Hello,

We sell small robot cells from our catalogue to machine shops and technical colleges, and we need a pneumatic parallel gripper with two jaws to go with them. Please plan for 1,000 a year. Customers screw on their own fingers and service the gripper with hand tools.

It must carry 1.5 kg by friction between flat fingers, at grip points up to 75 mm from the jaws' mid-height, measured away from the robot. Parts are oily, so reckon with a friction of 0.1 and a safety factor of 2 at 6 bar. Some parts are gripped from outside, others inside a bore. The jaws must move together and keep the part centred, each by at least 5 mm and within 0.1 s. Duty is 20 cycles a minute for one shift, with a yearly service and no greasing in between.

The robot is small. Without fingers, please stay under 750 g, 80 mm in height above the mounting face, 60 mm across the jaws and 95 mm along their travel when open, hose fittings included.

Each cell supplies clean, dry air at 2 to 7 bar from a 5/2 valve through two hoses of 4 mm bore. Dust, fine chips and odd drops of coolant must not reach the sliding faces.

It has to fit what we already stock:

Our adapter plate has four M5 screws on a 38 mm square, and two 4 mm dowels 43 mm apart on the centreline along the jaws' travel. Our fingers have a notch 12 mm wide and 2.5 mm deep, with two M5 screws 12 mm apart along the reach. Our magnetic cylinder switches, which report open and closed, drop into T-slots 6.5 mm wide behind a 5.1 mm neck, 4.6 mm deep.

Regards

The designer's answer:

## What 1.5 kg at 75 mm asks of a jaw

The work weighs 14.7 N. With two friction faces at 0.1 and a safety factor of 2, each jaw must press with 14.7 / (2 × 0.1) × 2 = 147 N. The long finger is the harder part of the demand. It tilts the jaw in its guide, and the friction from that tilt eats into the grip. Gripping inside a bore reverses every load, so the drive must work equally well both ways.

## One piston under the jaws

Two opposed pistons in line with the jaws would avoid a wedge. They would need two sets of piston seals, plus racks and a pinion to keep the work centred. One piston under the jaws, lifting a single driver that moves both, centres them by itself. I take that.

The driver carries a slanted rib on each side, and each rib runs in a slot of one jaw. Both flanks of a rib work, so upward travel opens the jaws and downward travel closes them.

A 32 mm bore with a 10 mm rod gives 435 N down and 483 N up at 6 bar. A 25 mm bore would give only 247 N down, which cannot hold the load after friction.

## The wedge angle

The slopes stand at 56.3° to the jaws' travel, so 9 mm of piston stroke moves each jaw 6 mm. Without friction each jaw gets 0.75 of the piston force, or 326 N.

With 0.1 on the flanks, each half of the piston force becomes 1.22 times as large at its jaw. Friction on the driver's guide takes about 40 N first, so (435 − 40) / 2 × 1.22 ≈ 240 N reaches a jaw. At full reach, the guide friction is 0.1 × 2 × 75 / 43 = 35% of the grip. That leaves 240 / 1.35 = 178 N. I estimate 160 N after seal drag and side loads.

A 45° wedge would need a shorter stroke but leaves about 120 N by the same sum, which is too little. A 65° wedge needs 10.7 mm of stroke even for the 5 mm of travel asked. The jaw chamber has 22.5 mm of height and the driver takes 12 mm, so it does not fit.

## L-shaped jaws that use the whole body

A jaw that ended at the middle would bear over 21.5 mm. Guide friction would then take 70% of the grip and leave 141 N. So each jaw is an L: a head at its own end, and a 5.94 mm leg that runs past the driver and out at the far side. Two identical jaws, one turned half round, fill a channel 24 mm wide and 22.5 mm high. Each bears over 43 mm at every point of its travel.

The jaws are 42CrMo4, milled, hardened, ground and nickel plated. The grinding wheel needs run-outs, hence the relief at the root of the leg and the slot's depth of 3.3 mm, of which 2.54 mm is ground.

The driver is case-hardened 16MnCr5, also milled and ground. At 7 bar, if one jaw meets the work alone, its rib flank carries 563 / 0.555 = 1,014 N on about 30 mm², or 34 MPa. A felt wick in each rib's crown oils the slot.

## Keeping side load off the rod

The ribs are pushed in opposite directions on opposite faces, which twists the driver. If one jaw meets the work alone, the driver is also pushed sideways with up to 1.5 × 563 = 845 N. Two hardened 4 mm dowels, 17 mm apart, take both loads. Each then carries 422 N of side load and 845 × 7.1 / 17 = 353 N of twist, 550 N together. Over a 22.5 mm span that bends it with 550 × 22.5 / 4 / 6.28 = 493 MPa, which hardened pins stand, as at 550 HV they yield only above 1,000 MPa. The same pins locate the cover.

The rod therefore only pushes and pulls. It passes the dividing wall through a clear 10.32 mm hole, and its 7 mm spigot has play in the driver.

## Body, cover and cylinder

The body is 6061-T6, 50 × 50 × 60.5 mm, milled from square bar, bored on the lathe and hard anodised. At 1,000 a year, bar stock suits all the metal pieces that we make, except the sheet screens, and needs no casting tools. The anodised channel is itself the jaw guide.

The piston cannot pass a 24 mm channel, so the bore opens at the base. A turned plug closes it, held by a retaining ring. At 7 bar the plug pushes with 0.7 × 908 = 636 N, only 7 MPa on the groove's shoulder.

The milled cover takes most load when gripping inside a bore: about 510 N at the head of each jaw at 7 bar, or 1 kN at one head if that jaw meets the work alone. Four M5 screws tightened to 4 N m clamp with roughly 4 kN each, so it stays shut.

The turned, anodised aluminium piston runs 0.2 mm clear of the bore on its O-ring. The rod is C45, turned, ground and hard chromed. One M5 countersunk screw clamps piston, rod and driver. At 2.8 N m it holds about 2.8 kN against a pull of 507 N.

## Dust and breathing

A moulded nitrile frame surrounds the jaws at each end, its lip leaning outward. Outside these seals, body and cover stand 0.3 mm clear, so the jaws bear only on greased faces.

Opening carries about 2 × 12 × 22.4 × 6 = 3.2 cm³ of jaw out of the chamber, while the rod brings 0.7 cm³ in. A closed chamber would suck dirt past the lips. It breathes instead through a groove under the cover, then die-cut felt pads, die-cut PTFE membranes 0.2 mm thick and laser-cut stainless screens at front and back.

## Air, switches and bought parts

Two M5 barbs on nylon washers take the hoses. The upper closes the jaws and the lower opens them. Filling 7.2 cm³ in 0.075 s through a 2 mm passage needs about 31 m/s, which is modest.

A ring magnet on the piston works the customer's switches in two slots down the back. The gripper itself has no cables. Screws, dowels, magnet, O-rings, U-cup, retaining ring, barbs, washers and the check valve for the hoses are bought. A die-cut polyester label goes on the front.

## Assembly and service

The dowels are pressed in and the rod seal fitted. Driver, wicks, jaws and jaw seals go down over the dowels as one group, followed by screens, membranes, pads and cover. The piston group enters from below, and a 3 mm key turns its screw into the driver. Plug, ring, barbs and label finish the job.

Service reverses this, dowels, barbs and label apart, with a T25 driver, the key, circlip pliers and a small hook for the plug. The jaws cannot come out until the piston screw is undone, so the gripper must leave the robot first. I accept that for a drive with one screw. Before that, the jaws are emptied and the check valve is vented by hand, as it keeps air in the cylinder.

## Check against the brief

- **1.5 kg at 75 mm, 6 bar:** 147 N needed. About 160 N is estimated closing, less 6.6 N for the check valve, so 153 N, and more opening. The margin is thin; to be tested.
- **Outside and inside grip, centred:** met, by two-way ribs on one driver.
- **Jaw travel of 5 mm:** met, 6 mm each.
- **Stroke within 0.1 s:** 0.075 s at the intended 80 mm/s; to be tested.
- **Duty and yearly service:** to be tested.
- **750 g:** met, about 600 to 650 g by estimate, without the check valve. As the arm carries that too, it may weigh 750 − 650 = 100 g at most. Its type must be chosen and weighed before release.
- **Size:** met, with 69.5 mm height (80 allowed), 50.1 mm across (60) and 82 mm along when open (95), hose fittings included.
- **2 to 7 bar:** about 45 − 6.6 = 38 N a jaw estimated at 2 bar, behind the check valve; to be tested.
- **Dust, chips and drops:** to be tested. A soaked felt pad alone would pass coolant, so an oil- and water-repellent membrane stands between screen and pad and reaches up to the cover. Whether coolant creeps round its edge, and whether it breathes 3.2 − 0.7 = 2.5 cm³ a stroke fast enough, is to be tested.
- **Adapter plate and hoses:** met, with four M5 threads on a 38 mm square, two 4 mm H7 holes 43 mm apart on the centreline along the jaws' travel, and barbs for hose of 4 mm bore.
- **Fingers:** notch and screws fit. With a step only as deep as the notch, 2.5 mm, a sharp-edged notch would foul the 0.76 mm radius beside the jaw's land. The jaw's step there is 3.5 mm deep, so that the radius starts 3.5 − 0.76 = 2.74 mm down and clears the notch; to be checked on the stocked fingers.
- **Switches:** the slots fit; the magnet's field is to be tested.
- **Hand tools:** met, off the robot.
- **1,000 a year:** met by the chosen processes; not costed.

Two weak spots remain. The wedge does not lock, so the grip lasts only as long as the pressure. If the supply fails, the part could fall on someone. Each gripper therefore comes with a double pilot-operated check valve with a hand vent, which goes into the hoses, fixed to the robot's arm close to the gripper, and is there to hold the part. Its cracking pressure comes off the 6 bar. I allow it 0.2 bar at most, which costs 0.2 / 6 × 435 / 2 × 1.22 / 1.35 = 6.6 N a jaw. Grip, holding time and stroke time have to be tested with it. Whether the cell's 5/2 valve stays put in a power cut must be checked too, as a shift would unlock the jaws. The piston also stops metal on metal, without cushions, so speed has to be throttled at the valve.

The model that follows shows the gripper alone, without the check valve on the arm. We will release no gripper without that valve.

design.py (build123d, millimetres) builds the pieces and their assembly, and ends with product, the parts list, where each made piece names the folder of its shop programs. Its other words: bodies: what moves as one, the first standing still; joins: how the copies of a body hold; joints: a tree, each at 0 in the pose drawn; flexible: thin and springy; stops: copies that meet at the end of a range; loops: pins that close a linkage; order: each copy with the way it comes from, and how far; show: about six seconds of the product at work; stands: false if it is held, hung or bolted down; mounted: what a wall, door or bench holds; along: threaded on before the wire is fixed; yearly: how many are made in a year; spec: the ratings, loads, sizes and flows of such a product; drives: what moves each axis; tools: tool points with their payload.

FILE: design.py
"""Pneumatic two-jaw parallel gripper: a 32 mm piston works two L-shaped jaws through a double wedge."""

from math import atan, cos, degrees, hypot, radians, sin, sqrt, tan

from build123d import *


# Shop standards
EDGE = 0.3  # broken edges and hole mouths
BURR = 0.2  # rims of the screw recesses and filter windows
LEAD = 0.5  # lead-in of seats, dowels and screws
SEAL_LEAD = 30  # degrees, where a seal enters
POINT = 140  # degrees, drill point
M5, M5_PITCH, M5_CORE, M5_CLOSE, M5_CLEAR = 5, 0.8, 4.2, 5.3, 5.5
THREAD_DEPTH = 10
RUN_OUT = 2.5  # drilled beyond a thread
PLAY = 0.04  # each sliding gap before coating; the coated jaws keep 0.06 in all, in the channel's width and in its height

# Travel
JAW_STROKE, PISTON_STROKE = 6, 9
OPENED = 1  # how far each jaw stands from closed
CAM_RATIO = PISTON_STROKE / JAW_STROKE
CAM_ANGLE = degrees(atan(CAM_RATIO))  # between the slopes and the jaws' travel
LIFTED = OPENED * CAM_RATIO
CAM_RUN, CAM_RISE = cos(radians(CAM_ANGLE)), sin(radians(CAM_ANGLE))

# Body
BODY_W, BODY_H = 50, 60.5
CHANNEL_W, CHANNEL_H = 24, 22.5
FLOOR_Z = BODY_H - CHANNEL_H
JAW_Z = FLOOR_Z + CHANNEL_H / 2
BORE_D, ROOF_Z = 32, 27.5
BORE_LEAD = 0.4  # the bore is so much wider past the lower port, so that the piston's seal goes in uncut
SEAT_D, SEAT_Z = 34, 8.8  # seat of the bore plug
RING_GROOVE_D, RING_GROOVE_W, RING_Z = 35.7, 1.6, 2.6  # DIN 472 for a 34 bore
ROD_HOLE_D = 10.32  # reamed 13/32 inch; the rod passes clear, since the dowels guide the driver
CUP_BORE, CUP_D, CUP_H, CUP_GROOVE_W = 10, 14, 3, 3.5  # U-cup 10 x 14 x 3
CUP_LIP_D, CUP_LIP_H, CUP_LEAD = 13, 1.5, 0.7  # the lip that keeps the U-cup, with a funnel wider than its heel
CUP_Z = ROOF_Z + CUP_LIP_H
MOUNT_PITCH = 38  # four M5 for the robot's adapter plate
LOCATOR_D, LOCATOR_PITCH, LOCATOR_DEPTH = 4, 43, 6  # H7 for ISO 8734 dowels
PORT_Y, CLOSE_PORT_Z, OPEN_PORT_Z = 10, 26, 10
PORTS = [(-PORT_Y, CLOSE_PORT_Z), (PORT_Y, OPEN_PORT_Z)]
PORT_THREAD = 6  # M5 x 0.8 port, ISO 16030
PASSAGE_D, PASSAGE_DEPTH = 2, 16
BORE_Z = OPEN_PORT_Z + PASSAGE_D / 2
SWITCH_PITCH = 21  # two slots in the back, for the user's "open" and "closed" switches
SWITCH_W, SWITCH_T, SWITCH_NECK, SWITCH_DEPTH = 6.5, 3.2, 5.1, 4.6  # the usual T-slot for drop-in cylinder switches

# Cover
COVER_W, COVER_D, COVER_T = 49, 48.5, 9
SCREW_PITCH, RECESS_D, RECESS_DEPTH = 36, 9.3, 6
SCREW_HEAD_D, SCREW_HEAD_H = 8.5, 5  # ISO 14579 M5
SCREW_L = 12  # tightened to 4 N m on removable threadlocker
SCREW_THREAD = 10.5
BREATHER_W, BREATHER_DEPTH = 7, 1.5  # from the jaw chamber to the filters

# Dowels: they stand in the channel's floor and locate the cover, and the driver slides on them
DOWEL_D, DOWEL_L, DOWEL_PITCH = 4, 32, 17
DOWEL_PRESS, DOWEL_DEPTH = DOWEL_D - 0.02, 4.5  # the body's holes, drilled to a flat floor
DOWEL_SET = 4.4  # pressed in until the chamfer stops at the end of the reamed length
DOWEL_SLIP, DOWEL_ROOM = DOWEL_D + 0.03, 6  # the cover's holes
DOWEL_RUN = DOWEL_D + PLAY  # the driver's holes
DOWELS = [(side * DOWEL_PITCH / 2, 0) for side in (1, -1)]

# Filters
WINDOW_W, WINDOW_L, WINDOW_LIP = 8, 21, 1
WINDOW_Z = BODY_H - WINDOW_L + WINDOW_W / 2  # centre of the round end
WINDOW_DEPTH = 6
POCKET_W, POCKET_T = 11, 2.4  # T-slot for screen, membrane and pad
FILTER_PLAY = 0.2  # round screen and membrane
PAD_SQUEEZE = 0.5  # the cover presses the pad down so far
SCREEN_T, MEMBRANE_T, PAD_T = 0.46, 0.2, 2
MESH_D, MESH_COLUMN, MESH_ROW = 0.6, 0.9, 1  # the mesh is a sheet with staggered holes

# Jaws
JAW_TIP = 36  # from the middle to each land
JAW_L, LAND_W, LAND_H = 65.5, 12, 3.5  # the land keys the user's finger; its root radius stays below the finger's 2.5 deep notch
JAW_H = CHANNEL_H - 2 * PLAY
LEG_EDGE = 0.6  # chamfer along the leg's back
HEAD_L = 22  # the head still bears inside its seal when open
HEAD_Y = (LAND_W - PLAY) / 2
LEG_IN, LEG_OUT = HEAD_Y + PLAY, CHANNEL_W / 2 - PLAY
ROOT_R = 0.76  # inside corners of the hardened pieces
RELIEF_W, RELIEF_DEPTH = 6.35, 0.3  # run-out for the grinding wheel
FINGER_PITCH = 12  # two M5 for the finger
SLOT_W, SLOT_DEPTH, SLOT_LAND = 8, 3.3, 0.6
FLANK_DEPTH = SLOT_DEPTH - ROOT_R  # the flanks are ground so deep; the wheel runs out in the root beyond

# Jaw seals
WIPER_X, WIPER_T, WIPER_BEVEL = 22.5, 1.8, 0.4
WIPER_GROOVE_W, WIPER_GROOVE_DEPTH, WIPER_R = 2, 2.5, 4  # 63 % full
WIPER_FLARE, WIPER_ROOT, WIPER_HEEL = 0.6, 1.1, 1.4  # from the jaws to the lip's two roots and to the frame behind it
WIPER_LIP, WIPER_TIP, WIPER_TIP_R = 0.5, 0.5, 0.8  # the lip's free height, its flat end and its corners
WIPER_SQUEEZE = 0.2  # the lip bends so far, and presses with about 4 N all round
MOUTH_PLAY, MOUTH_R = 0.3, 0.8  # outside the seals body and cover stand clear, so that the jaws bear on greased faces only

# Bore plug and its ring
RING_T, RING_B, RING_LUG, RING_EYE = 1.5, 3.3, 5.4, 2.5  # DIN 472 34 x 1.5
PLUG_D, PLUG_T = 33.9, 4.6
PLUG_PAD_D, PLUG_PAD_H = 18, 1.5  # the piston's lower stop
PLUG_DISH_D, PLUG_DISH_DEPTH = 12, 2.8
PLUG_HOOK_D, PLUG_HOOK_W = 14, 1.3  # undercut by which the plug is hooked out
PLUG_ORING, PLUG_CORD = 31, 1.5
PLUG_GROOVE_D, PLUG_GROOVE_W = 31.6, 2
PLUG_Z = RING_Z + RING_T

# Piston, rod and driver
PISTON_D, PISTON_T = 31.6, 6.5  # it rides on its seal, clear of the bore
PISTON_ORING, PISTON_CORD = 27, 2.5
PISTON_GROOVE_D, PISTON_GROOVE_W = 27.8, 3.3
PISTON_LOW = PLUG_Z + PLUG_T + PLUG_PAD_H
PISTON_H = ROOF_Z - PISTON_STROKE - PISTON_LOW
MAGNET_D, MAGNET_BORE, MAGNET_T = 28, 18, 1.5  # about 6 mT in the switch slots
HUB_D = MAGNET_BORE - 0.1  # the hub centres the magnet and is the upper stop
ROD_SEAT_D, ROD_SEAT_DEPTH = 10, 2.5
SINK_D, SINK_DEPTH, SINK_BELOW = 11.2, 3.1, 0.2  # ISO 10642 M5
PISTON_SCREW_L = 40  # plain under the head, tightened to 2.8 N m on threadlocker
SCREW_CORD, CRUSH = 1, 1.4  # an O-ring in a countersink of the piston seals screw, rod and piston against each other
ROD_D, ROD_L = 9.92, 22.7  # before chrome
NOSE_L, NOSE_ANGLE = 2, 15  # the rod's lead-in to the U-cup
SPIGOT_SEAT_D, SPIGOT_SEAT_DEPTH = 7.1, 3  # ground deeper than the spigot reaches
SPIGOT_D, SPIGOT_L = 7, 2  # its play lets the piston settle in the bore
DRIVER_L, DRIVER_H = 25, 12
RIB_W, RIB_H = SLOT_W - 0.06, 2.8
RIB_EDGE = 0.6  # the rib's flanks end about 0.4 short of the slot's unground root
RIB_RELIEF_W, RIB_RELIEF_DEPTH = 3.3, 1.1  # run-out for the wheel and room for grease
WICK_D, WICK_T, WICK_POCKET = 4, 3, 2.1
PISTON_Z = PISTON_LOW + LIFTED
ROD_Z = PISTON_Z + PISTON_H - ROD_SEAT_DEPTH
DRIVER_Z = ROD_Z + ROD_L + DRIVER_H / 2
SLOT_X = -JAW_TIP - (JAW_Z - DRIVER_Z) * CAM_RUN / CAM_RISE  # from the land, at half height

# Fittings and label
WASHER_D, WASHER_BORE, WASHER_T = 7.8, 5.1, 1
BARB_AF, BARB_HEX, BARB_L = 7, 3, 8
BARB_STEM, BARB_CREST, BARB_TIP = 3.6, 4.5, 3
BARB_NECK, BARB_STEP, BARB_WAIST = 2.5, 2.8, 3.8
BARB_THREAD, BARB_BORE = 6, 2.2
LABEL_W, LABEL_H, LABEL_R, LABEL_Z = 31, 15, 1, 24.5  # blank; stuck on by hand, and meant for the middle of the front
LABEL_T = 0.1

ON_BASE = (Align.CENTER, Align.CENTER, Align.MIN)
UNDER_BASE = (Align.CENTER, Align.CENTER, Align.MAX)
LEAD_RUN = 1 / tan(radians(SEAL_LEAD))


def tip(d):
    """Height of a drill's point."""
    return d / 2 / tan(radians(POINT / 2))


def turned(profile):
    """A solid of revolution about z through (radius, z) corners."""
    with BuildPart() as piece:
        with BuildSketch(Plane.XZ):
            with BuildLine():
                Polyline(*profile, close=True)
            make_face()
        revolve(axis=Axis.Z)
    return piece.part


def blind_hole(d, depth):
    """A hole down from z = 0, with its mouth and the drill's point."""
    r = d / 2
    return turned([(0, 0), (r + EDGE, 0), (r, -EDGE), (r, -depth), (0, -depth - tip(d))])


def tapped_hole(depth):
    """An M5 thread down from z = 0, with its mouth and the core hole beyond it."""
    r, core, end = M5 / 2, M5_CORE / 2, -depth - RUN_OUT
    return turned([(0, 0), (r + EDGE, 0), (r, -EDGE), (r, -depth), (core, -depth), (core, end), (0, end - tip(M5_CORE))])


def u_shape(width, height):
    """A round end about the origin, running up to a square end at height."""
    with BuildSketch() as shape:
        Circle(width / 2)
        Rectangle(width, height, align=(Align.CENTER, Align.MIN))
    return shape.sketch


def rims(shape, axis):
    """The outer edges of the two end faces along an axis."""
    faces = shape.faces().sort_by(axis)
    return faces[0].outer_wire().edges() + faces[-1].outer_wire().edges()


CYLINDER = [
    (SEAT_D / 2 + LEAD, 0), (SEAT_D / 2, LEAD * LEAD_RUN), (SEAT_D / 2, SEAT_Z),
    (BORE_D / 2 + BORE_LEAD, SEAT_Z), (BORE_D / 2 + BORE_LEAD, BORE_Z), (BORE_D / 2, BORE_Z + BORE_LEAD * LEAD_RUN), (BORE_D / 2, ROOF_Z),
    (CUP_LIP_D / 2 + CUP_LEAD, ROOF_Z), (CUP_LIP_D / 2, ROOF_Z + CUP_LEAD * LEAD_RUN), (CUP_LIP_D / 2, CUP_Z + CUP_GROOVE_W),
    (ROD_HOLE_D / 2 + EDGE, CUP_Z + CUP_GROOVE_W), (ROD_HOLE_D / 2, CUP_Z + CUP_GROOVE_W + EDGE), (ROD_HOLE_D / 2, FLOOR_Z),
]
WIPER_W = CHANNEL_W + 2 * WIPER_GROOVE_DEPTH


def make_body():
    cylinder = turned([(0, 0), *CYLINDER, (0, FLOOR_Z)])
    window, pocket = u_shape(WINDOW_W, WINDOW_L), u_shape(POCKET_W, WINDOW_L)
    cover_thread, mount_thread, port = tapped_hole(SCREW_THREAD), tapped_hole(THREAD_DEPTH), tapped_hole(PORT_THREAD)
    locator, passage = blind_hole(LOCATOR_D, LOCATOR_DEPTH), blind_hole(PASSAGE_D, PASSAGE_DEPTH)
    with BuildPart() as body:
        with BuildSketch() as plan:
            Rectangle(BODY_W, BODY_W)
            chamfer(plan.vertices(), EDGE)
        extrude(amount=BODY_H)
        chamfer(rims(body, Axis.Z), EDGE)
        # Jaw channel, with a lead-in along each wall
        with BuildSketch(Plane.YZ):
            with Locations((0, JAW_Z)):
                Rectangle(CHANNEL_W, CHANNEL_H)
            with Locations((0, BODY_H)):
                Trapezoid(CHANNEL_W + 2 * EDGE, EDGE, 45, rotation=180, align=(Align.CENTER, Align.MIN))
        extrude(amount=BODY_W / 2, both=True, mode=Mode.SUBTRACT)
        # Grooves for the jaw seals, each with a funnel at the top and the channel's wider mouth outside it
        for side in (-1, 1):
            groove = Plane((side * WIPER_X, 0, BODY_H), x_dir=(0, side, 0), z_dir=(side, 0, 0))
            with BuildSketch(groove):
                RectangleRounded(WIPER_W, 2 * (CHANNEL_H + WIPER_GROOVE_DEPTH), WIPER_R)
            extrude(amount=WIPER_GROOVE_W / 2, both=True, mode=Mode.SUBTRACT)
            with BuildSketch(groove):
                RectangleRounded(CHANNEL_W + 2 * MOUTH_PLAY, 2 * (CHANNEL_H + MOUTH_PLAY), MOUTH_R)
            extrude(amount=BODY_W / 2 - WIPER_X, mode=Mode.SUBTRACT)
            with BuildSketch(Plane((side * WIPER_X, 0, BODY_H - LEAD))):
                RectangleRounded(WIPER_GROOVE_W, WIPER_W, EDGE)
            extrude(amount=LEAD, taper=-45, mode=Mode.SUBTRACT)
        # Filter windows and their T-slots
        for side in (-1, 1):
            face = Plane((0, side * BODY_W / 2, WINDOW_Z), x_dir=(-side, 0, 0), z_dir=(0, side, 0))
            with BuildSketch(face):
                add(window)
            extrude(amount=-WINDOW_DEPTH, mode=Mode.SUBTRACT)
            with BuildSketch(face.offset(-BURR)):
                add(window)
            extrude(amount=BURR, taper=-45, mode=Mode.SUBTRACT)
            with BuildSketch(face.offset(-WINDOW_LIP)):
                add(pocket)
            extrude(amount=-POCKET_T, mode=Mode.SUBTRACT)
        # Switch slots down the back
        with BuildSketch():
            with Locations((-SWITCH_PITCH / 2, BODY_W / 2 - SWITCH_DEPTH), (SWITCH_PITCH / 2, BODY_W / 2 - SWITCH_DEPTH)):
                Rectangle(SWITCH_W, SWITCH_T, align=(Align.CENTER, Align.MIN))
                Rectangle(SWITCH_NECK, SWITCH_DEPTH, align=(Align.CENTER, Align.MIN))
        extrude(amount=BODY_H, mode=Mode.SUBTRACT)
        # Cylinder, with the grooves for retaining ring and rod seal and a lead-in for the plug's seal
        add(cylinder, mode=Mode.SUBTRACT)
        with Locations((0, 0, RING_Z)):
            Cylinder(RING_GROOVE_D / 2, RING_GROOVE_W, align=ON_BASE, mode=Mode.SUBTRACT)
        with Locations((0, 0, RING_Z + RING_GROOVE_W)):
            Cone(SEAT_D / 2 + EDGE, SEAT_D / 2, EDGE * LEAD_RUN, align=ON_BASE, mode=Mode.SUBTRACT)
        with Locations((0, 0, CUP_Z)):
            Cylinder(CUP_D / 2, CUP_GROOVE_W, align=ON_BASE, mode=Mode.SUBTRACT)
        # Threads for the cover
        with Locations((0, 0, BODY_H)):
            with GridLocations(SCREW_PITCH, SCREW_PITCH, 2, 2):
                add(cover_thread, mode=Mode.SUBTRACT)
        # Dowel holes in the channel's floor
        with Locations(*[(x, y, FLOOR_Z) for x, y in DOWELS]):
            CounterSinkHole(DOWEL_PRESS / 2, DOWEL_PRESS / 2 + EDGE, DOWEL_DEPTH, 90)
        # Mounting face
        with Locations(Rotation(180, 0, 0)):
            with GridLocations(MOUNT_PITCH, MOUNT_PITCH, 2, 2):
                add(mount_thread, mode=Mode.SUBTRACT)
            with GridLocations(LOCATOR_PITCH, 0, 2, 1):
                add(locator, mode=Mode.SUBTRACT)
        # Air ports, one on each side of the piston
        with Locations(Plane.YZ.offset(BODY_W / 2)):
            with Locations(*PORTS):
                add(port, mode=Mode.SUBTRACT)
                add(passage, mode=Mode.SUBTRACT)
    return body.part


WIPER_GROOVE_L = WIPER_W + WIPER_GROOVE_W
BREATHER_L = BODY_W - 2 * (WINDOW_LIP + POCKET_T)


def make_cover():
    dowel_hole = blind_hole(DOWEL_SLIP, DOWEL_ROOM)
    with BuildPart() as cover:
        with BuildSketch() as plan:
            Rectangle(COVER_W, COVER_D)
            chamfer(plan.vertices(), EDGE)
        extrude(amount=COVER_T)
        chamfer(rims(cover, Axis.Z), EDGE)
        with Locations((0, 0, COVER_T)):
            with GridLocations(SCREW_PITCH, SCREW_PITCH, 2, 2):
                CounterBoreHole(M5_CLEAR / 2, RECESS_D / 2, RECESS_DEPTH)
                CounterSinkHole(M5_CLEAR / 2, RECESS_D / 2 + BURR, counter_sink_angle=90)
        # Grooves for the jaw seals, with a lead-in
        with BuildSketch():
            with GridLocations(2 * WIPER_X, 0, 2, 1):
                SlotOverall(WIPER_GROOVE_L, WIPER_GROOVE_W, rotation=90)
        extrude(amount=WIPER_GROOVE_DEPTH, mode=Mode.SUBTRACT)
        with BuildSketch():
            with GridLocations(2 * WIPER_X, 0, 2, 1):
                SlotOverall(WIPER_GROOVE_L + 2 * EDGE, WIPER_GROOVE_W + 2 * EDGE, rotation=90)
        extrude(amount=EDGE, taper=45, mode=Mode.SUBTRACT)
        # Outside the seals the cover stands clear of the jaws
        with BuildSketch():
            with PolarLocations(WIPER_X, 2):
                Rectangle(COVER_W / 2 - WIPER_X, CHANNEL_W + 2 * MOUTH_PLAY, align=(Align.MIN, Align.CENTER))
        extrude(amount=MOUTH_PLAY, mode=Mode.SUBTRACT)
        # Breather groove
        with BuildSketch():
            SlotOverall(BREATHER_L, BREATHER_W, rotation=90)
        extrude(amount=BREATHER_DEPTH, mode=Mode.SUBTRACT)
        # Dowel holes
        with Locations(*[Location((x, y, 0), (180, 0, 0)) for x, y in DOWELS]):
            add(dowel_hole, mode=Mode.SUBTRACT)
    return cover.part


SLOT_LAND_X = (SLOT_W / 2 - (JAW_H / 2 - SLOT_LAND) * CAM_RUN) / CAM_RISE


def cam_slot():
    # The slot in a jaw's leg, with round roots and a land on each of its two sharp edges
    z = JAW_H / 2 + 2 * ROOT_R
    one_end = [(SLOT_LAND_X, JAW_H / 2 - SLOT_LAND), (SLOT_LAND_X, z), (-(SLOT_W / 2 + z * CAM_RUN) / CAM_RISE, z)]
    with BuildPart() as slot:
        with BuildSketch(Plane.XZ.offset(-LEG_IN)):
            Polygon(*[(SLOT_X + way * x, way * h) for way in (1, -1) for x, h in one_end], align=None)
        extrude(amount=-SLOT_DEPTH)
        fillet(slot.edges().group_by(Axis.Y)[-1], ROOT_R)
    return slot.part


def make_jaw():
    """The land is at x = 0; the leg runs toward -x on the +y side."""
    slot, thread = cam_slot(), tapped_hole(THREAD_DEPTH)
    with BuildPart() as jaw:
        with BuildSketch(Plane.XZ.offset(HEAD_Y)) as side:
            Rectangle(JAW_L, JAW_H, align=(Align.MAX, Align.CENTER))
            chamfer(side.vertices(), EDGE)
        extrude(amount=-(HEAD_Y + LEG_OUT))
        chamfer(rims(jaw, Axis.Y), EDGE)
        with BuildSketch():
            # Room for the driver and the other jaw's head, with the wheel's run-out at its root
            with Locations((-HEAD_L, LEG_IN)):
                Rectangle(JAW_L, CHANNEL_W, align=(Align.MAX, Align.MAX))
            with Locations((-HEAD_L, LEG_IN + RELIEF_DEPTH)):
                RectangleRounded(RELIEF_W, LAND_W, ROOT_R, align=(Align.MAX, Align.MAX))
            # Step that leaves the land for the finger
            with Locations((-LAND_H, HEAD_Y)):
                RectangleRounded(LAND_W, LAND_W, ROOT_R, align=(Align.MIN, Align.MIN))
            # Broken edges of land, shoulder, head and tail
            with Locations((0, HEAD_Y), (-LAND_H, LEG_OUT), (-HEAD_L, -HEAD_Y), (-JAW_L, LEG_IN)):
                RegularPolygon(EDGE, 4)
        extrude(amount=JAW_H, both=True, mode=Mode.SUBTRACT)
        # The leg's two long edges, which also lead the jaw into the channel
        with BuildSketch(Plane.YZ):
            with Locations((LEG_OUT, -JAW_H / 2), (LEG_OUT, JAW_H / 2)):
                RegularPolygon(LEG_EDGE, 4)
        extrude(amount=-JAW_L, mode=Mode.SUBTRACT)
        add(slot, mode=Mode.SUBTRACT)
        # Finger threads
        with Locations(Plane.YZ):
            with GridLocations(0, FINGER_PITCH, 1, 2):
                add(thread, mode=Mode.SUBTRACT)
    return jaw.part


def rib_outline():
    # Corners of a rib on the driver's side, with a land on each of its two sharp ends; it runs on past top and bottom
    z, land = DRIVER_H / 2 + 2 * ROOT_R, DRIVER_H / 2 - SLOT_LAND
    x = (RIB_W / 2 + land * CAM_RUN) / CAM_RISE
    return [(way * u, way * v) for way in (1, -1) for u, v in ((x, land), (x, z), ((z * CAM_RUN - RIB_W / 2) / CAM_RISE, z))]


def rib_relief():
    # The groove round a rib's root, down from z = 0
    with BuildPart() as relief:
        with BuildSketch():
            Polygon(*rib_outline(), align=None)
            offset(amount=RIB_RELIEF_W, kind=Kind.INTERSECTION)
            Polygon(*rib_outline(), align=None, mode=Mode.SUBTRACT)
        extrude(amount=-RIB_RELIEF_DEPTH)
        fillet(relief.edges().group_by(Axis.Z)[0], ROOT_R)
    return relief.part


def make_driver():
    # A block with a slanted rib on each side and a hole for each dowel
    relief = rib_relief()
    with BuildPart() as driver:
        Box(DRIVER_L, 2 * HEAD_Y, DRIVER_H)
        for side in (-1, 1):
            face = Plane((0, side * HEAD_Y, 0), x_dir=(-side, 0, 0), z_dir=(0, side, 0))
            with Locations(face):
                add(relief, mode=Mode.SUBTRACT)
            with BuildSketch(face):
                Polygon(*rib_outline(), align=None)
            extrude(amount=RIB_H)
            chamfer(driver.edges().group_by(Axis.Y)[0 if side < 0 else -1], RIB_EDGE)
            with BuildSketch(face.offset(RIB_H)):
                Circle(WICK_D / 2)
            extrude(amount=-WICK_POCKET, mode=Mode.SUBTRACT)
            fillet(driver.edges(Select.LAST).filter_by(GeomType.CIRCLE).sort_by_distance((0, 0, 0))[0], ROOT_R)
        Box(DRIVER_L, CHANNEL_W, DRIVER_H, mode=Mode.INTERSECT)
        with Locations(Location((0, 0, -DRIVER_H / 2), (180, 0, 0))):
            CounterSinkHole(SPIGOT_SEAT_D / 2, SPIGOT_SEAT_D / 2 + EDGE, SPIGOT_SEAT_DEPTH, 90)
            Hole(M5 / 2)
        seat_floor = driver.faces().filter_by(Plane.XY).sort_by(Axis.Z)[1]
        fillet(seat_floor.outer_wire().edges(), ROOT_R)
        with Locations(*DOWELS):
            Hole(DOWEL_RUN / 2)
        chamfer(driver.edges(Select.LAST).filter_by(GeomType.CIRCLE), EDGE)
    return driver.part


NOSE = NOSE_L * tan(radians(NOSE_ANGLE))
ROD = [
    (SPIGOT_D / 2 - EDGE, ROD_L + SPIGOT_L), (SPIGOT_D / 2, ROD_L + SPIGOT_L - EDGE), (SPIGOT_D / 2, ROD_L),
    (ROD_D / 2 - NOSE, ROD_L), (ROD_D / 2, ROD_L - NOSE_L), (ROD_D / 2, EDGE), (ROD_D / 2 - EDGE, 0),
]


def make_rod():
    # Hollow, with a spigot for the driver and a flat end that crushes the screw's seal
    with BuildPart() as rod:
        with BuildSketch(Plane.XZ):
            Polygon((0, 0), *ROD[::-1], (0, ROD_L + SPIGOT_L), align=None)
        revolve(axis=Axis.Z)
        Hole(M5_CLOSE / 2)
    return rod.part


PISTON = [
    (HUB_D / 2 - EDGE, PISTON_H), (HUB_D / 2, PISTON_H - EDGE), (HUB_D / 2, PISTON_T),
    (PISTON_D / 2 - LEAD, PISTON_T), (PISTON_D / 2, PISTON_T - LEAD * LEAD_RUN), (PISTON_D / 2, EDGE), (PISTON_D / 2 - EDGE, 0),
]


def make_piston():
    # With an O-ring groove, a seat for the rod, and countersinks for the screw's seal and head
    with BuildPart() as piston:
        with BuildSketch(Plane.XZ):
            Polygon((0, 0), *PISTON[::-1], (0, PISTON_H), align=None)
            with Locations((PISTON_GROOVE_D / 2, PISTON_T / 2)):
                Rectangle(PISTON_T, PISTON_GROOVE_W, align=(Align.MIN, Align.CENTER), mode=Mode.SUBTRACT)
        revolve(axis=Axis.Z)
        with Locations((0, 0, PISTON_H)):
            CounterSinkHole(ROD_SEAT_D / 2, ROD_SEAT_D / 2 + EDGE, ROD_SEAT_DEPTH, 90)
        with Locations((0, 0, PISTON_H - ROD_SEAT_DEPTH)):
            CounterSinkHole(M5_CLOSE / 2, M5 / 2 + CRUSH, counter_sink_angle=90)
        with Locations(Rotation(180, 0, 0)):
            CounterSinkHole(M5_CLOSE / 2, SINK_D / 2 + SINK_BELOW, counter_sink_angle=90)
    return piston.part


PLUG_H = PLUG_T + PLUG_PAD_H
PLUG = [
    (PLUG_PAD_D / 2 - EDGE, PLUG_H), (PLUG_PAD_D / 2, PLUG_H - EDGE), (PLUG_PAD_D / 2, PLUG_T),
    (PLUG_D / 2 - EDGE, PLUG_T), (PLUG_D / 2, PLUG_T - EDGE), (PLUG_D / 2, EDGE), (PLUG_D / 2 - EDGE, 0),
]
DISH = [(PLUG_DISH_D / 2 + EDGE, 0), (PLUG_DISH_D / 2, EDGE), (PLUG_DISH_D / 2, PLUG_DISH_DEPTH)]


def make_bore_plug():
    # Dished underneath
    with BuildPart() as plug:
        with BuildSketch(Plane.XZ):
            Polygon((0, PLUG_DISH_DEPTH), *DISH[::-1], *PLUG[::-1], (0, PLUG_H), align=None)
            with Locations((PLUG_GROOVE_D / 2, PLUG_T / 2)):
                Rectangle(PLUG_T, PLUG_GROOVE_W, align=(Align.MIN, Align.CENTER), mode=Mode.SUBTRACT)
            with Locations((0, PLUG_DISH_DEPTH)):
                Rectangle(PLUG_HOOK_D / 2, PLUG_HOOK_W, align=(Align.MIN, Align.MAX), mode=Mode.SUBTRACT)
        revolve(axis=Axis.Z)
    return plug.part


def round_jaws(gap):
    """The outline that stands so far off the pair of jaws."""
    with BuildSketch() as shape:
        RectangleRounded(2 * (LEG_OUT + gap), JAW_H + 2 * gap, WIPER_TIP_R + WIPER_SQUEEZE + gap)
    return shape.sketch


def make_jaw_seal():
    # A frame round both jaws, with a thin lip that leans outward, toward +z, and has room to bend
    heel = round_jaws(WIPER_HEEL)
    lip = [Pos(Z=z) * round_jaws(gap) for z, gap in ((0, WIPER_ROOT), (WIPER_LIP, WIPER_TIP - WIPER_SQUEEZE))]
    opening = [Pos(Z=z) * round_jaws(gap) for z, gap in ((-WIPER_T / 2, WIPER_FLARE), (WIPER_LIP, -WIPER_SQUEEZE))]
    with BuildPart() as seal:
        with BuildSketch() as frame:
            Rectangle(WIPER_W, CHANNEL_H + 2 * WIPER_GROOVE_DEPTH)
            fillet(frame.vertices().group_by(Axis.Y)[0], WIPER_R)
        extrude(amount=WIPER_T / 2, both=True)
        chamfer(rims(seal, Axis.Z), WIPER_BEVEL)
        # The top bar's round ends fill the cover's groove
        with BuildSketch(Plane.XZ.offset(-CHANNEL_H / 2)):
            SlotCenterToCenter(WIPER_W, WIPER_T)
        extrude(amount=-WIPER_GROOVE_DEPTH)
        chamfer(seal.faces().sort_by(Axis.Y)[-1].edges(), WIPER_BEVEL)
        extrude(heel, amount=WIPER_T / 2, mode=Mode.SUBTRACT)
        loft(lip, ruled=True)
        loft(opening, ruled=True, mode=Mode.SUBTRACT)
    return seal.part


FILTER_W = POCKET_W - 2 * FILTER_PLAY
FILTER_TOP = BODY_H - WINDOW_Z - FILTER_PLAY
PAD_TOP = BODY_H - WINDOW_Z + PAD_SQUEEZE


def mesh_holes():
    """Staggered holes over the window."""
    reach, rows = WINDOW_W / 2, int(WINDOW_L / MESH_ROW)
    columns = int(reach / MESH_COLUMN)
    grid = [(i * MESH_COLUMN, (k + i % 2 / 2) * MESH_ROW) for i in range(-columns, columns + 1) for k in range(-rows, rows)]
    return [(x, y) for x, y in grid if y < FILTER_TOP - MESH_D and (y >= 0 or hypot(x, y) < reach)]


def make_filter_screen():
    outline = u_shape(FILTER_W, FILTER_TOP)
    with BuildPart() as screen:
        with BuildSketch():
            add(outline)
            with Locations(*mesh_holes()):
                Circle(MESH_D / 2, mode=Mode.SUBTRACT)
        extrude(amount=SCREEN_T)
    return screen.part


def make_filter_membrane():
    # Repels oil and water, and reaches the cover to close the gap over the screen
    outline = u_shape(FILTER_W, BODY_H - WINDOW_Z)
    with BuildPart() as membrane:
        with BuildSketch():
            add(outline)
        extrude(amount=MEMBRANE_T)
    return membrane.part


def make_filter_pad():
    # Felt that fills the T-slot up to the cover and presses membrane and screen against the window's lip
    outline = u_shape(POCKET_W, PAD_TOP)
    with BuildPart() as pad:
        with BuildSketch() as plan:
            add(outline)
            fillet(plan.vertices().group_by(Axis.Y)[-1], LEAD)
        extrude(amount=PAD_T)
    return pad.part


def make_wick():
    # Oiled felt
    with BuildPart() as wick:
        Cylinder(WICK_D / 2, WICK_T, align=ON_BASE)
    return wick.part


def make_label():
    with BuildPart() as label:
        with BuildSketch():
            RectangleRounded(LABEL_W, LABEL_H, LABEL_R)
        extrude(amount=LABEL_T)
    return label.part


# Bought parts


def make_cover_screw():
    """ISO 14579 with a T25 socket."""
    points, flutes, flute_r, socket_depth = 4.5, 3.25, 0.85, 2.3
    with BuildPart() as screw:
        Cylinder(SCREW_HEAD_D / 2, SCREW_HEAD_H, align=ON_BASE)
        fillet(screw.edges().sort_by(Axis.Z)[-1], LEAD)
        Cylinder(M5 / 2, SCREW_L, align=UNDER_BASE)
        chamfer(screw.edges().sort_by(Axis.Z)[0], LEAD)
        with BuildSketch(Plane.XY.offset(SCREW_HEAD_H)):
            Circle(points / 2)
            with PolarLocations(flutes / 2 + flute_r, 6, start_angle=30):
                Circle(flute_r, mode=Mode.SUBTRACT)
        extrude(amount=-socket_depth, mode=Mode.SUBTRACT)
    return screw.part


def make_piston_screw():
    # ISO 10642 with a 3 mm socket
    socket_af, socket_depth = 3, 2.3
    with BuildPart() as screw:
        Cone(M5 / 2, SINK_D / 2, SINK_DEPTH, align=UNDER_BASE)
        Cylinder(M5 / 2, PISTON_SCREW_L, align=UNDER_BASE)
        chamfer(screw.edges().sort_by(Axis.Z)[0], LEAD)
        with BuildSketch():
            RegularPolygon(socket_af / 2, 6, major_radius=False)
        extrude(amount=-socket_depth, mode=Mode.SUBTRACT)
    return screw.part


def make_dowel():
    # ISO 8734, hardened and ground
    with BuildPart() as dowel:
        Cylinder(DOWEL_D / 2, DOWEL_L, align=ON_BASE)
        chamfer(dowel.edges().filter_by(GeomType.CIRCLE), LEAD)
    return dowel.part


def make_magnet():
    # A ring, magnetised along its axis
    with BuildPart() as magnet:
        Cylinder(MAGNET_D / 2, MAGNET_T, align=ON_BASE)
        Hole(MAGNET_BORE / 2)
        chamfer(magnet.edges().filter_by(GeomType.CIRCLE), BURR)
    return magnet.part


def make_o_ring(bore, cord):
    # Metric O-ring at its free size
    with BuildPart() as ring:
        Torus((bore + cord) / 2, cord / 2)
    return ring.part


def make_rod_seal():
    # U-cup with its lips toward z = 0
    inner, outer, flare, lip = CUP_BORE / 2, CUP_D / 2, 0.2, 0.6
    with BuildPart() as cup:
        with BuildSketch(Plane.XZ):
            Polygon(
                (inner - flare, 0), (inner - flare + lip, 0), (inner + lip + flare, CUP_H / 2), (outer - lip - flare, CUP_H / 2),
                (outer + flare - lip, 0), (outer + flare, 0), (outer - flare / 2, CUP_H), (inner + flare / 2, CUP_H), align=None,
            )
        revolve(axis=Axis.Z)
    return cup.part


def make_retaining_ring():
    # DIN 472, as it sits in its groove
    outer, taper, gap, lug_angle = RING_GROOVE_D / 2, 0.7, 6, 19
    with BuildPart() as ring:
        with BuildSketch():
            Circle(outer)
            with Locations((taper, 0)):
                Circle(outer - RING_B + taper, mode=Mode.SUBTRACT)
            with PolarLocations(outer - RING_LUG / 2 - LEAD, 2, -lug_angle, 2 * lug_angle, endpoint=True):
                Circle(RING_LUG / 2)
                Circle(RING_EYE / 2, mode=Mode.SUBTRACT)
            Rectangle(RING_GROOVE_D, gap, align=(Align.MIN, Align.CENTER), mode=Mode.SUBTRACT)
        extrude(amount=RING_T)
    return ring.part


def make_hose_barb():
    """M5 fitting for hose of 4 mm bore; z = 0 bears on the washer."""
    first, end = BARB_HEX + BARB_NECK, BARB_HEX + BARB_L
    second, stem, crest, corner = first + BARB_STEP, BARB_STEM / 2, BARB_CREST / 2, BARB_AF / sqrt(3)
    with BuildPart() as barb:
        with BuildSketch(Plane.XZ):
            Polygon(
                (0, -BARB_THREAD), (M5 / 2 - LEAD, -BARB_THREAD), (M5 / 2, LEAD - BARB_THREAD), (M5 / 2, 0),
                (corner, 0), (corner, BARB_HEX - EDGE), (BARB_AF / 2, BARB_HEX), (stem, BARB_HEX),
                (stem, first), (crest, first), (BARB_WAIST / 2, second), (crest, second),
                (BARB_WAIST / 2, end - LEAD), (BARB_TIP / 2, end), (0, end), align=None,
            )
        revolve(axis=Axis.Z)
        with BuildSketch():
            Circle(BARB_AF)
            RegularPolygon(corner, 6, mode=Mode.SUBTRACT)
        extrude(amount=BARB_HEX, mode=Mode.SUBTRACT)
        Hole(BARB_BORE / 2)
    return barb.part


def make_sealing_washer():
    # Under the barb's hexagon
    with BuildPart() as washer:
        Cylinder(WASHER_D / 2, WASHER_T, align=ON_BASE)
        Hole(WASHER_BORE / 2)
    return washer.part


HALF_TURNS = [Rotation(0, 0, 0), Rotation(0, 0, 180)]
SCREW_SEAT_Z = BODY_H + COVER_T - RECESS_DEPTH
SCREEN_Y = -BODY_W / 2 + WINDOW_LIP + SCREEN_T
MEMBRANE_Y = SCREEN_Y + MEMBRANE_T
BARB_X = BODY_W / 2 + WASHER_T

if __name__ == "__main__":
    jaw, jaw_seal, wick = make_jaw(), make_jaw_seal(), make_wick()
    screen, membrane, pad = make_filter_screen(), make_filter_membrane(), make_filter_pad()
    cover_screw, dowel = make_cover_screw(), make_dowel()
    barb, washer = make_hose_barb(), make_sealing_washer()
    assembly = Compound(children=[
        Location((0, 0, 0)) * make_body(),  # Body-1
        Location((0, 0, BODY_H)) * make_cover(),  # Cover-1
        *[Location((0, 0, SCREW_SEAT_Z)) * place * cover_screw for place in GridLocations(SCREW_PITCH, SCREW_PITCH, 2, 2)],  # Cover screw
        *[Location((x, y, FLOOR_Z - DOWEL_SET)) * dowel for x, y in DOWELS],  # Dowel
        *[turn * Location((JAW_TIP, 0, JAW_Z)) * jaw for turn in HALF_TURNS],  # Jaw
        *[turn * Location(Plane.YZ.offset(WIPER_X)) * Location((0, JAW_Z, 0)) * jaw_seal for turn in HALF_TURNS],  # Jaw seal
        Location((0, 0, DRIVER_Z)) * make_driver(),  # Driver-1
        *[turn * Location((0, HEAD_Y + RIB_H - WICK_POCKET, DRIVER_Z), (-90, 0, 0)) * wick for turn in HALF_TURNS],  # Wick
        Location((0, 0, ROD_Z)) * make_rod(),  # Rod-1
        Location((0, 0, CUP_Z + CUP_GROOVE_W - CUP_H)) * make_rod_seal(),  # Rod seal-1
        Location((0, 0, PISTON_Z)) * make_piston(),  # Piston-1
        Location((0, 0, PISTON_Z + PISTON_T / 2)) * make_o_ring(PISTON_ORING, PISTON_CORD),  # Piston seal-1
        Location((0, 0, PISTON_Z + PISTON_T)) * make_magnet(),  # Magnet-1
        Location((0, 0, PISTON_Z + SINK_BELOW), (180, 0, 0)) * make_piston_screw(),  # Piston screw-1
        Location((0, 0, ROD_Z - CRUSH / (2 + sqrt(2)))) * make_o_ring(M5, SCREW_CORD),  # Screw seal-1
        Location((0, 0, PLUG_Z)) * make_bore_plug(),  # Bore plug-1
        Location((0, 0, PLUG_Z + PLUG_T / 2)) * make_o_ring(PLUG_ORING, PLUG_CORD),  # Plug seal-1
        Location((0, 0, RING_Z), (0, 0, 90)) * make_retaining_ring(),  # Retaining ring-1
        *[turn * Location((0, SCREEN_Y, WINDOW_Z), (90, 0, 0)) * screen for turn in HALF_TURNS],  # Filter screen
        *[turn * Location((0, MEMBRANE_Y, WINDOW_Z), (90, 0, 0)) * membrane for turn in HALF_TURNS],  # Filter membrane
        *[turn * Location((0, MEMBRANE_Y + PAD_T, WINDOW_Z), (90, 0, 0)) * pad for turn in HALF_TURNS],  # Filter pad
        *[Location((BODY_W / 2, y, z), (0, 90, 0)) * washer for y, z in PORTS],  # Sealing washer
        *[Location((BARB_X, y, z), (0, 90, 0)) * barb for y, z in PORTS],  # Hose barb
        Location((0, -BODY_W / 2, LABEL_Z), (90, 0, 0)) * make_label(),  # Label-1
    ])

TRAVEL, JAW_TRAVEL = [-LIFTED, PISTON_STROKE - LIFTED], [-OPENED, JAW_STROKE - OPENED]
REACH = 75  # the farthest grip point on the user's fingers, from the jaws' middle
UP, DOWN = [0, 0, 1], [0, 0, -1]
COVER_SCREWS = [f"Cover screw-{k}" for k in (1, 2, 3, 4)]

product = {
    "name": "Pneumatic parallel gripper",
    "yearly": 1000,
    "pieces": {
        "Body": {"folder": "body", "material": "aluminium 6061-T6", "finish": "#333432 anodised aluminium"},
        "Cover": {"folder": "cover", "material": "aluminium 6061-T6", "finish": "#5c4f32 anodised aluminium"},
        "Jaw": {"folder": "jaw", "material": "alloy steel 42CrMo4", "finish": "nickel"},
        "Driver": {"folder": "driver", "material": "case-hardening steel 16MnCr5", "finish": "steel"},
        "Rod": {"folder": "rod", "material": "steel C45", "finish": "chrome"},
        "Piston": {"folder": "piston", "material": "aluminium 6061-T6", "finish": "anodised aluminium"},
        "Bore plug": {"folder": "bore_plug", "material": "aluminium 6061-T6", "finish": "anodised aluminium"},
        "Jaw seal": {"folder": "jaw_seal", "material": "rubber NBR", "finish": "black rubber"},
        "Filter screen": {"folder": "filter_screen", "material": "stainless steel 304", "finish": "blackened steel"},
        "Filter membrane": {"folder": "filter_membrane", "material": "PTFE", "finish": "white plastic"},
        "Filter pad": {"folder": "filter_pad", "material": "felt", "finish": "black felt"},
        "Wick": {"folder": "wick", "material": "felt", "finish": "white felt"},
        "Label": {"folder": "label", "material": "PET", "finish": "white plastic"},
        "Cover screw": {"bought": "ISO 14579 hexalobular socket cap screw M5x12", "material": "alloy steel 42CrMo4", "finish": "blackened steel",
                        "threads": [{"male": True, "d": M5, "pitch": M5_PITCH, "from": [0, 0, 0], "to": [0, 0, -SCREW_L]}]},
        "Piston screw": {"bought": f"ISO10642 M5x{PISTON_SCREW_L}", "finish": "blackened steel"},
        "Dowel": {"bought": f"ISO 8734 hardened dowel pin {DOWEL_D}x{DOWEL_L}", "material": "bearing steel 100Cr6", "finish": "steel"},
        "Magnet": {"bought": f"neodymium ring magnet {MAGNET_D}x{MAGNET_BORE}x{MAGNET_T}", "material": "NdFeB", "finish": "nickel", "grams": 4},
        "Piston seal": {"bought": f"ORING {PISTON_ORING}x{PISTON_CORD}", "material": "rubber NBR"},
        "Plug seal": {"bought": f"ORING {PLUG_ORING}x{PLUG_CORD}", "material": "rubber NBR"},
        "Screw seal": {"bought": f"ORING {M5}x{SCREW_CORD}", "material": "rubber NBR"},
        "Rod seal": {"bought": "U-cup rod seal 10x14x3 NBR", "material": "rubber NBR", "finish": "black rubber"},
        "Retaining ring": {"bought": "DIN 472 internal circlip 34x1.5", "material": "spring steel", "finish": "blackened steel", "flexible": True},
        "Hose barb": {"bought": "hose barb fitting M5 for 4 mm bore hose, 10 bar", "material": "brass C360", "finish": "nickel",
                      "threads": [{"male": True, "d": M5, "pitch": M5_PITCH, "from": [0, 0, 0], "to": [0, 0, -BARB_THREAD]}]},
        "Sealing washer": {"bought": "nylon sealing washer for M5 fittings 5.1x7.8x1", "material": "PA6", "finish": "white plastic"},
    },
    "bodies": {
        "body": ["Body-1"],
        "piston": ["Piston-1", "Piston seal-1", "Magnet-1", "Piston screw-1", "Screw seal-1", "Rod-1", "Driver-1", "Wick-1", "Wick-2"],
        "right jaw": ["Jaw-1"],
        "left jaw": ["Jaw-2"],
    },
    "joins": [["Dowel-1", "Body-1", "press"], ["Dowel-2", "Body-1", "press"], ["Magnet-1", "Piston-1", "glue"], ["Label-1", "Body-1", "glue"]],
    "joints": [
        {"name": "piston", "type": "slide", "on": "body", "moves": "piston", "at": [0, 0, FLOOR_Z], "axis": UP, "range": TRAVEL},
        {"name": "right jaw", "type": "slide", "on": "body", "moves": "right jaw", "at": [0, 0, JAW_Z], "axis": [1, 0, 0], "range": JAW_TRAVEL},
        {"name": "left jaw", "type": "slide", "on": "body", "moves": "left jaw", "at": [0, 0, JAW_Z], "axis": [-1, 0, 0], "range": JAW_TRAVEL},
    ],
    "stops": [
        {"joint": "piston", "at": TRAVEL[0], "between": ["Piston-1", "Bore plug-1"]},
        {"joint": "piston", "at": TRAVEL[1], "between": ["Piston-1", "Body-1"]},
    ],
    "loops": [
        {"between": [name, "piston"], "type": "slot", "at": [0, side * (LEG_IN + RIB_H / 2), DRIVER_Z], "axis": [0, 1, 0], "along": [-side * CAM_RUN, 0, CAM_RISE]}
        for name, side in (("right jaw", 1), ("left jaw", -1))
    ],
    # Supply: filtered air at 2 to 7 bar from the machine's 5/2 valve, by two hoses that end at the barbs
    # A double check valve comes with the gripper and sits in the hoses on the robot's arm; it takes up to 7 N off each jaw's grip
    # Sensing: the piston's magnet works two cylinder switches in the slots at the back; these and their leads belong to the machine
    # Rated and peak are the piston's closing force at 6 and 7 bar; it opens with 483 and 563 N
    # After friction each jaw closes with about 195 N at 6 bar, 160 N at full reach, and moves at 80 mm/s
    "drives": [{"joint": "piston", "by": ["Body-1", "Piston-1"], "rated": 435, "peak": 507, "speed": 120}],
    "tools": [{"on": "Jaw-1", "at": [JAW_TIP, 0, JAW_Z + REACH], "payload_kg": 1.5}],
    # At work its base is bolted to a robot's adapter plate
    "stands": False,
    "mounted": ["Body-1"],
    "order": [
        {"put": ["Body-1"]},
        {"put": ["Dowel-1", "Dowel-2"], "from": UP, "travel": 35},
        {"put": ["Rod seal-1"], "from": DOWN, "travel": 40},
        {"group": "jaws", "steps": [
            {"put": ["Driver-1"]},
            {"put": ["Wick-1"], "from": [0, 1, 0], "travel": 10},
            {"put": ["Wick-2"], "from": [0, -1, 0], "travel": 10},
            {"put": ["Jaw-1"], "from": [0, 1, 0], "travel": 25},
            {"put": ["Jaw-2"], "from": [0, -1, 0], "travel": 25},
            {"put": ["Jaw seal-1"], "from": [1, 0, 0], "travel": 20},
            {"put": ["Jaw seal-2"], "from": [-1, 0, 0], "travel": 20},
        ]},
        # The driver finds the dowels first, and they lead the seals and jaws into the body
        {"put": ["@jaws"], "from": UP, "travel": 35},
        {"put": ["Filter screen-1", "Filter screen-2"], "from": UP, "travel": 30},
        {"put": ["Filter membrane-1", "Filter membrane-2"], "from": UP, "travel": 30},
        {"put": ["Filter pad-1", "Filter pad-2"], "from": UP, "travel": 30},
        {"put": ["Cover-1"], "from": UP, "travel": 15},
        {"put": COVER_SCREWS, "from": UP, "travel": 25},
        # The screw's seal slides down the screw into its countersink, in sight, before the rod covers it
        {"group": "piston", "steps": [
            {"put": ["Piston-1"]},
            {"put": ["Piston seal-1"], "from": UP, "travel": 15},
            {"put": ["Magnet-1"], "from": UP, "travel": 10},
            {"put": ["Piston screw-1"], "from": DOWN, "travel": 45},
            {"put": ["Screw seal-1"], "from": UP, "travel": 40},
            {"put": ["Rod-1"], "from": UP, "travel": 40},
        ]},
        # The key pushes this group up the bore and turns the screw into the driver, which the dowels keep in line
        {"put": ["@piston"], "from": DOWN, "travel": 60},
        {"group": "plug", "steps": [{"put": ["Bore plug-1"]}, {"put": ["Plug seal-1"], "from": UP, "travel": 10}]},
        {"put": ["@plug"], "from": DOWN, "travel": 15},
        {"put": ["Retaining ring-1"], "from": DOWN, "travel": 10},
        {"group": "closing barb", "steps": [{"put": ["Hose barb-1"]}, {"put": ["Sealing washer-1"], "from": [-1, 0, 0], "travel": 10}]},
        {"put": ["@closing barb"], "from": [1, 0, 0], "travel": 20},
        {"group": "opening barb", "steps": [{"put": ["Hose barb-2"]}, {"put": ["Sealing washer-2"], "from": [-1, 0, 0], "travel": 10}]},
        {"put": ["@opening barb"], "from": [1, 0, 0], "travel": 20},
        {"put": ["Label-1"], "from": [0, -1, 0], "travel": 10},
    ],
    "show": [
        {"move": {"piston": TRAVEL[1]}, "seconds": 1.2},
        {"move": {"piston": TRAVEL[0]}, "seconds": 1.4},
        {"move": {"piston": TRAVEL[1]}, "seconds": 1},
        {"move": {"piston": TRAVEL[0]}, "seconds": 1},
        {"move": {"piston": TRAVEL[1]}, "seconds": 0.7},
        {"move": {"piston": 0}, "seconds": 0.7},
    ],
    "spec": {
        "grams": 650,
        "size": [None, BODY_W, BODY_H + COVER_T],
        "mates": [["Body-1", "M5"], ["Jaw-1", "M5"], ["Jaw-2", "M5"]],
        "work": [{"drive": "piston", "by": "fluid", "out": "right jaw", "travel": JAW_STROKE, "newtons": 300, "rated": 435}],
        # The highest pressure, and the grip that it gives at full reach
        "loads": [
            {"in": "Body-1", "bar": 7},
            {"on": "Jaw-1", "newtons": 190, "way": [1, 0, 0], "at": [JAW_TIP, 0, JAW_Z + REACH]},
            {"on": "Jaw-2", "newtons": 190, "way": [-1, 0, 0], "at": [-JAW_TIP, 0, JAW_Z + REACH]},
        ],
        # The upper barb feeds the room over the piston and closes the jaws; the lower one opens them
        "flows": [
            {"of": "air", "bar": 6, "in": [BARB_X + BARB_HEX + BARB_L - 1, y, z], "out": [0, y, z], "bore": PASSAGE_D}
            for y, z in PORTS
        ],
    },
}
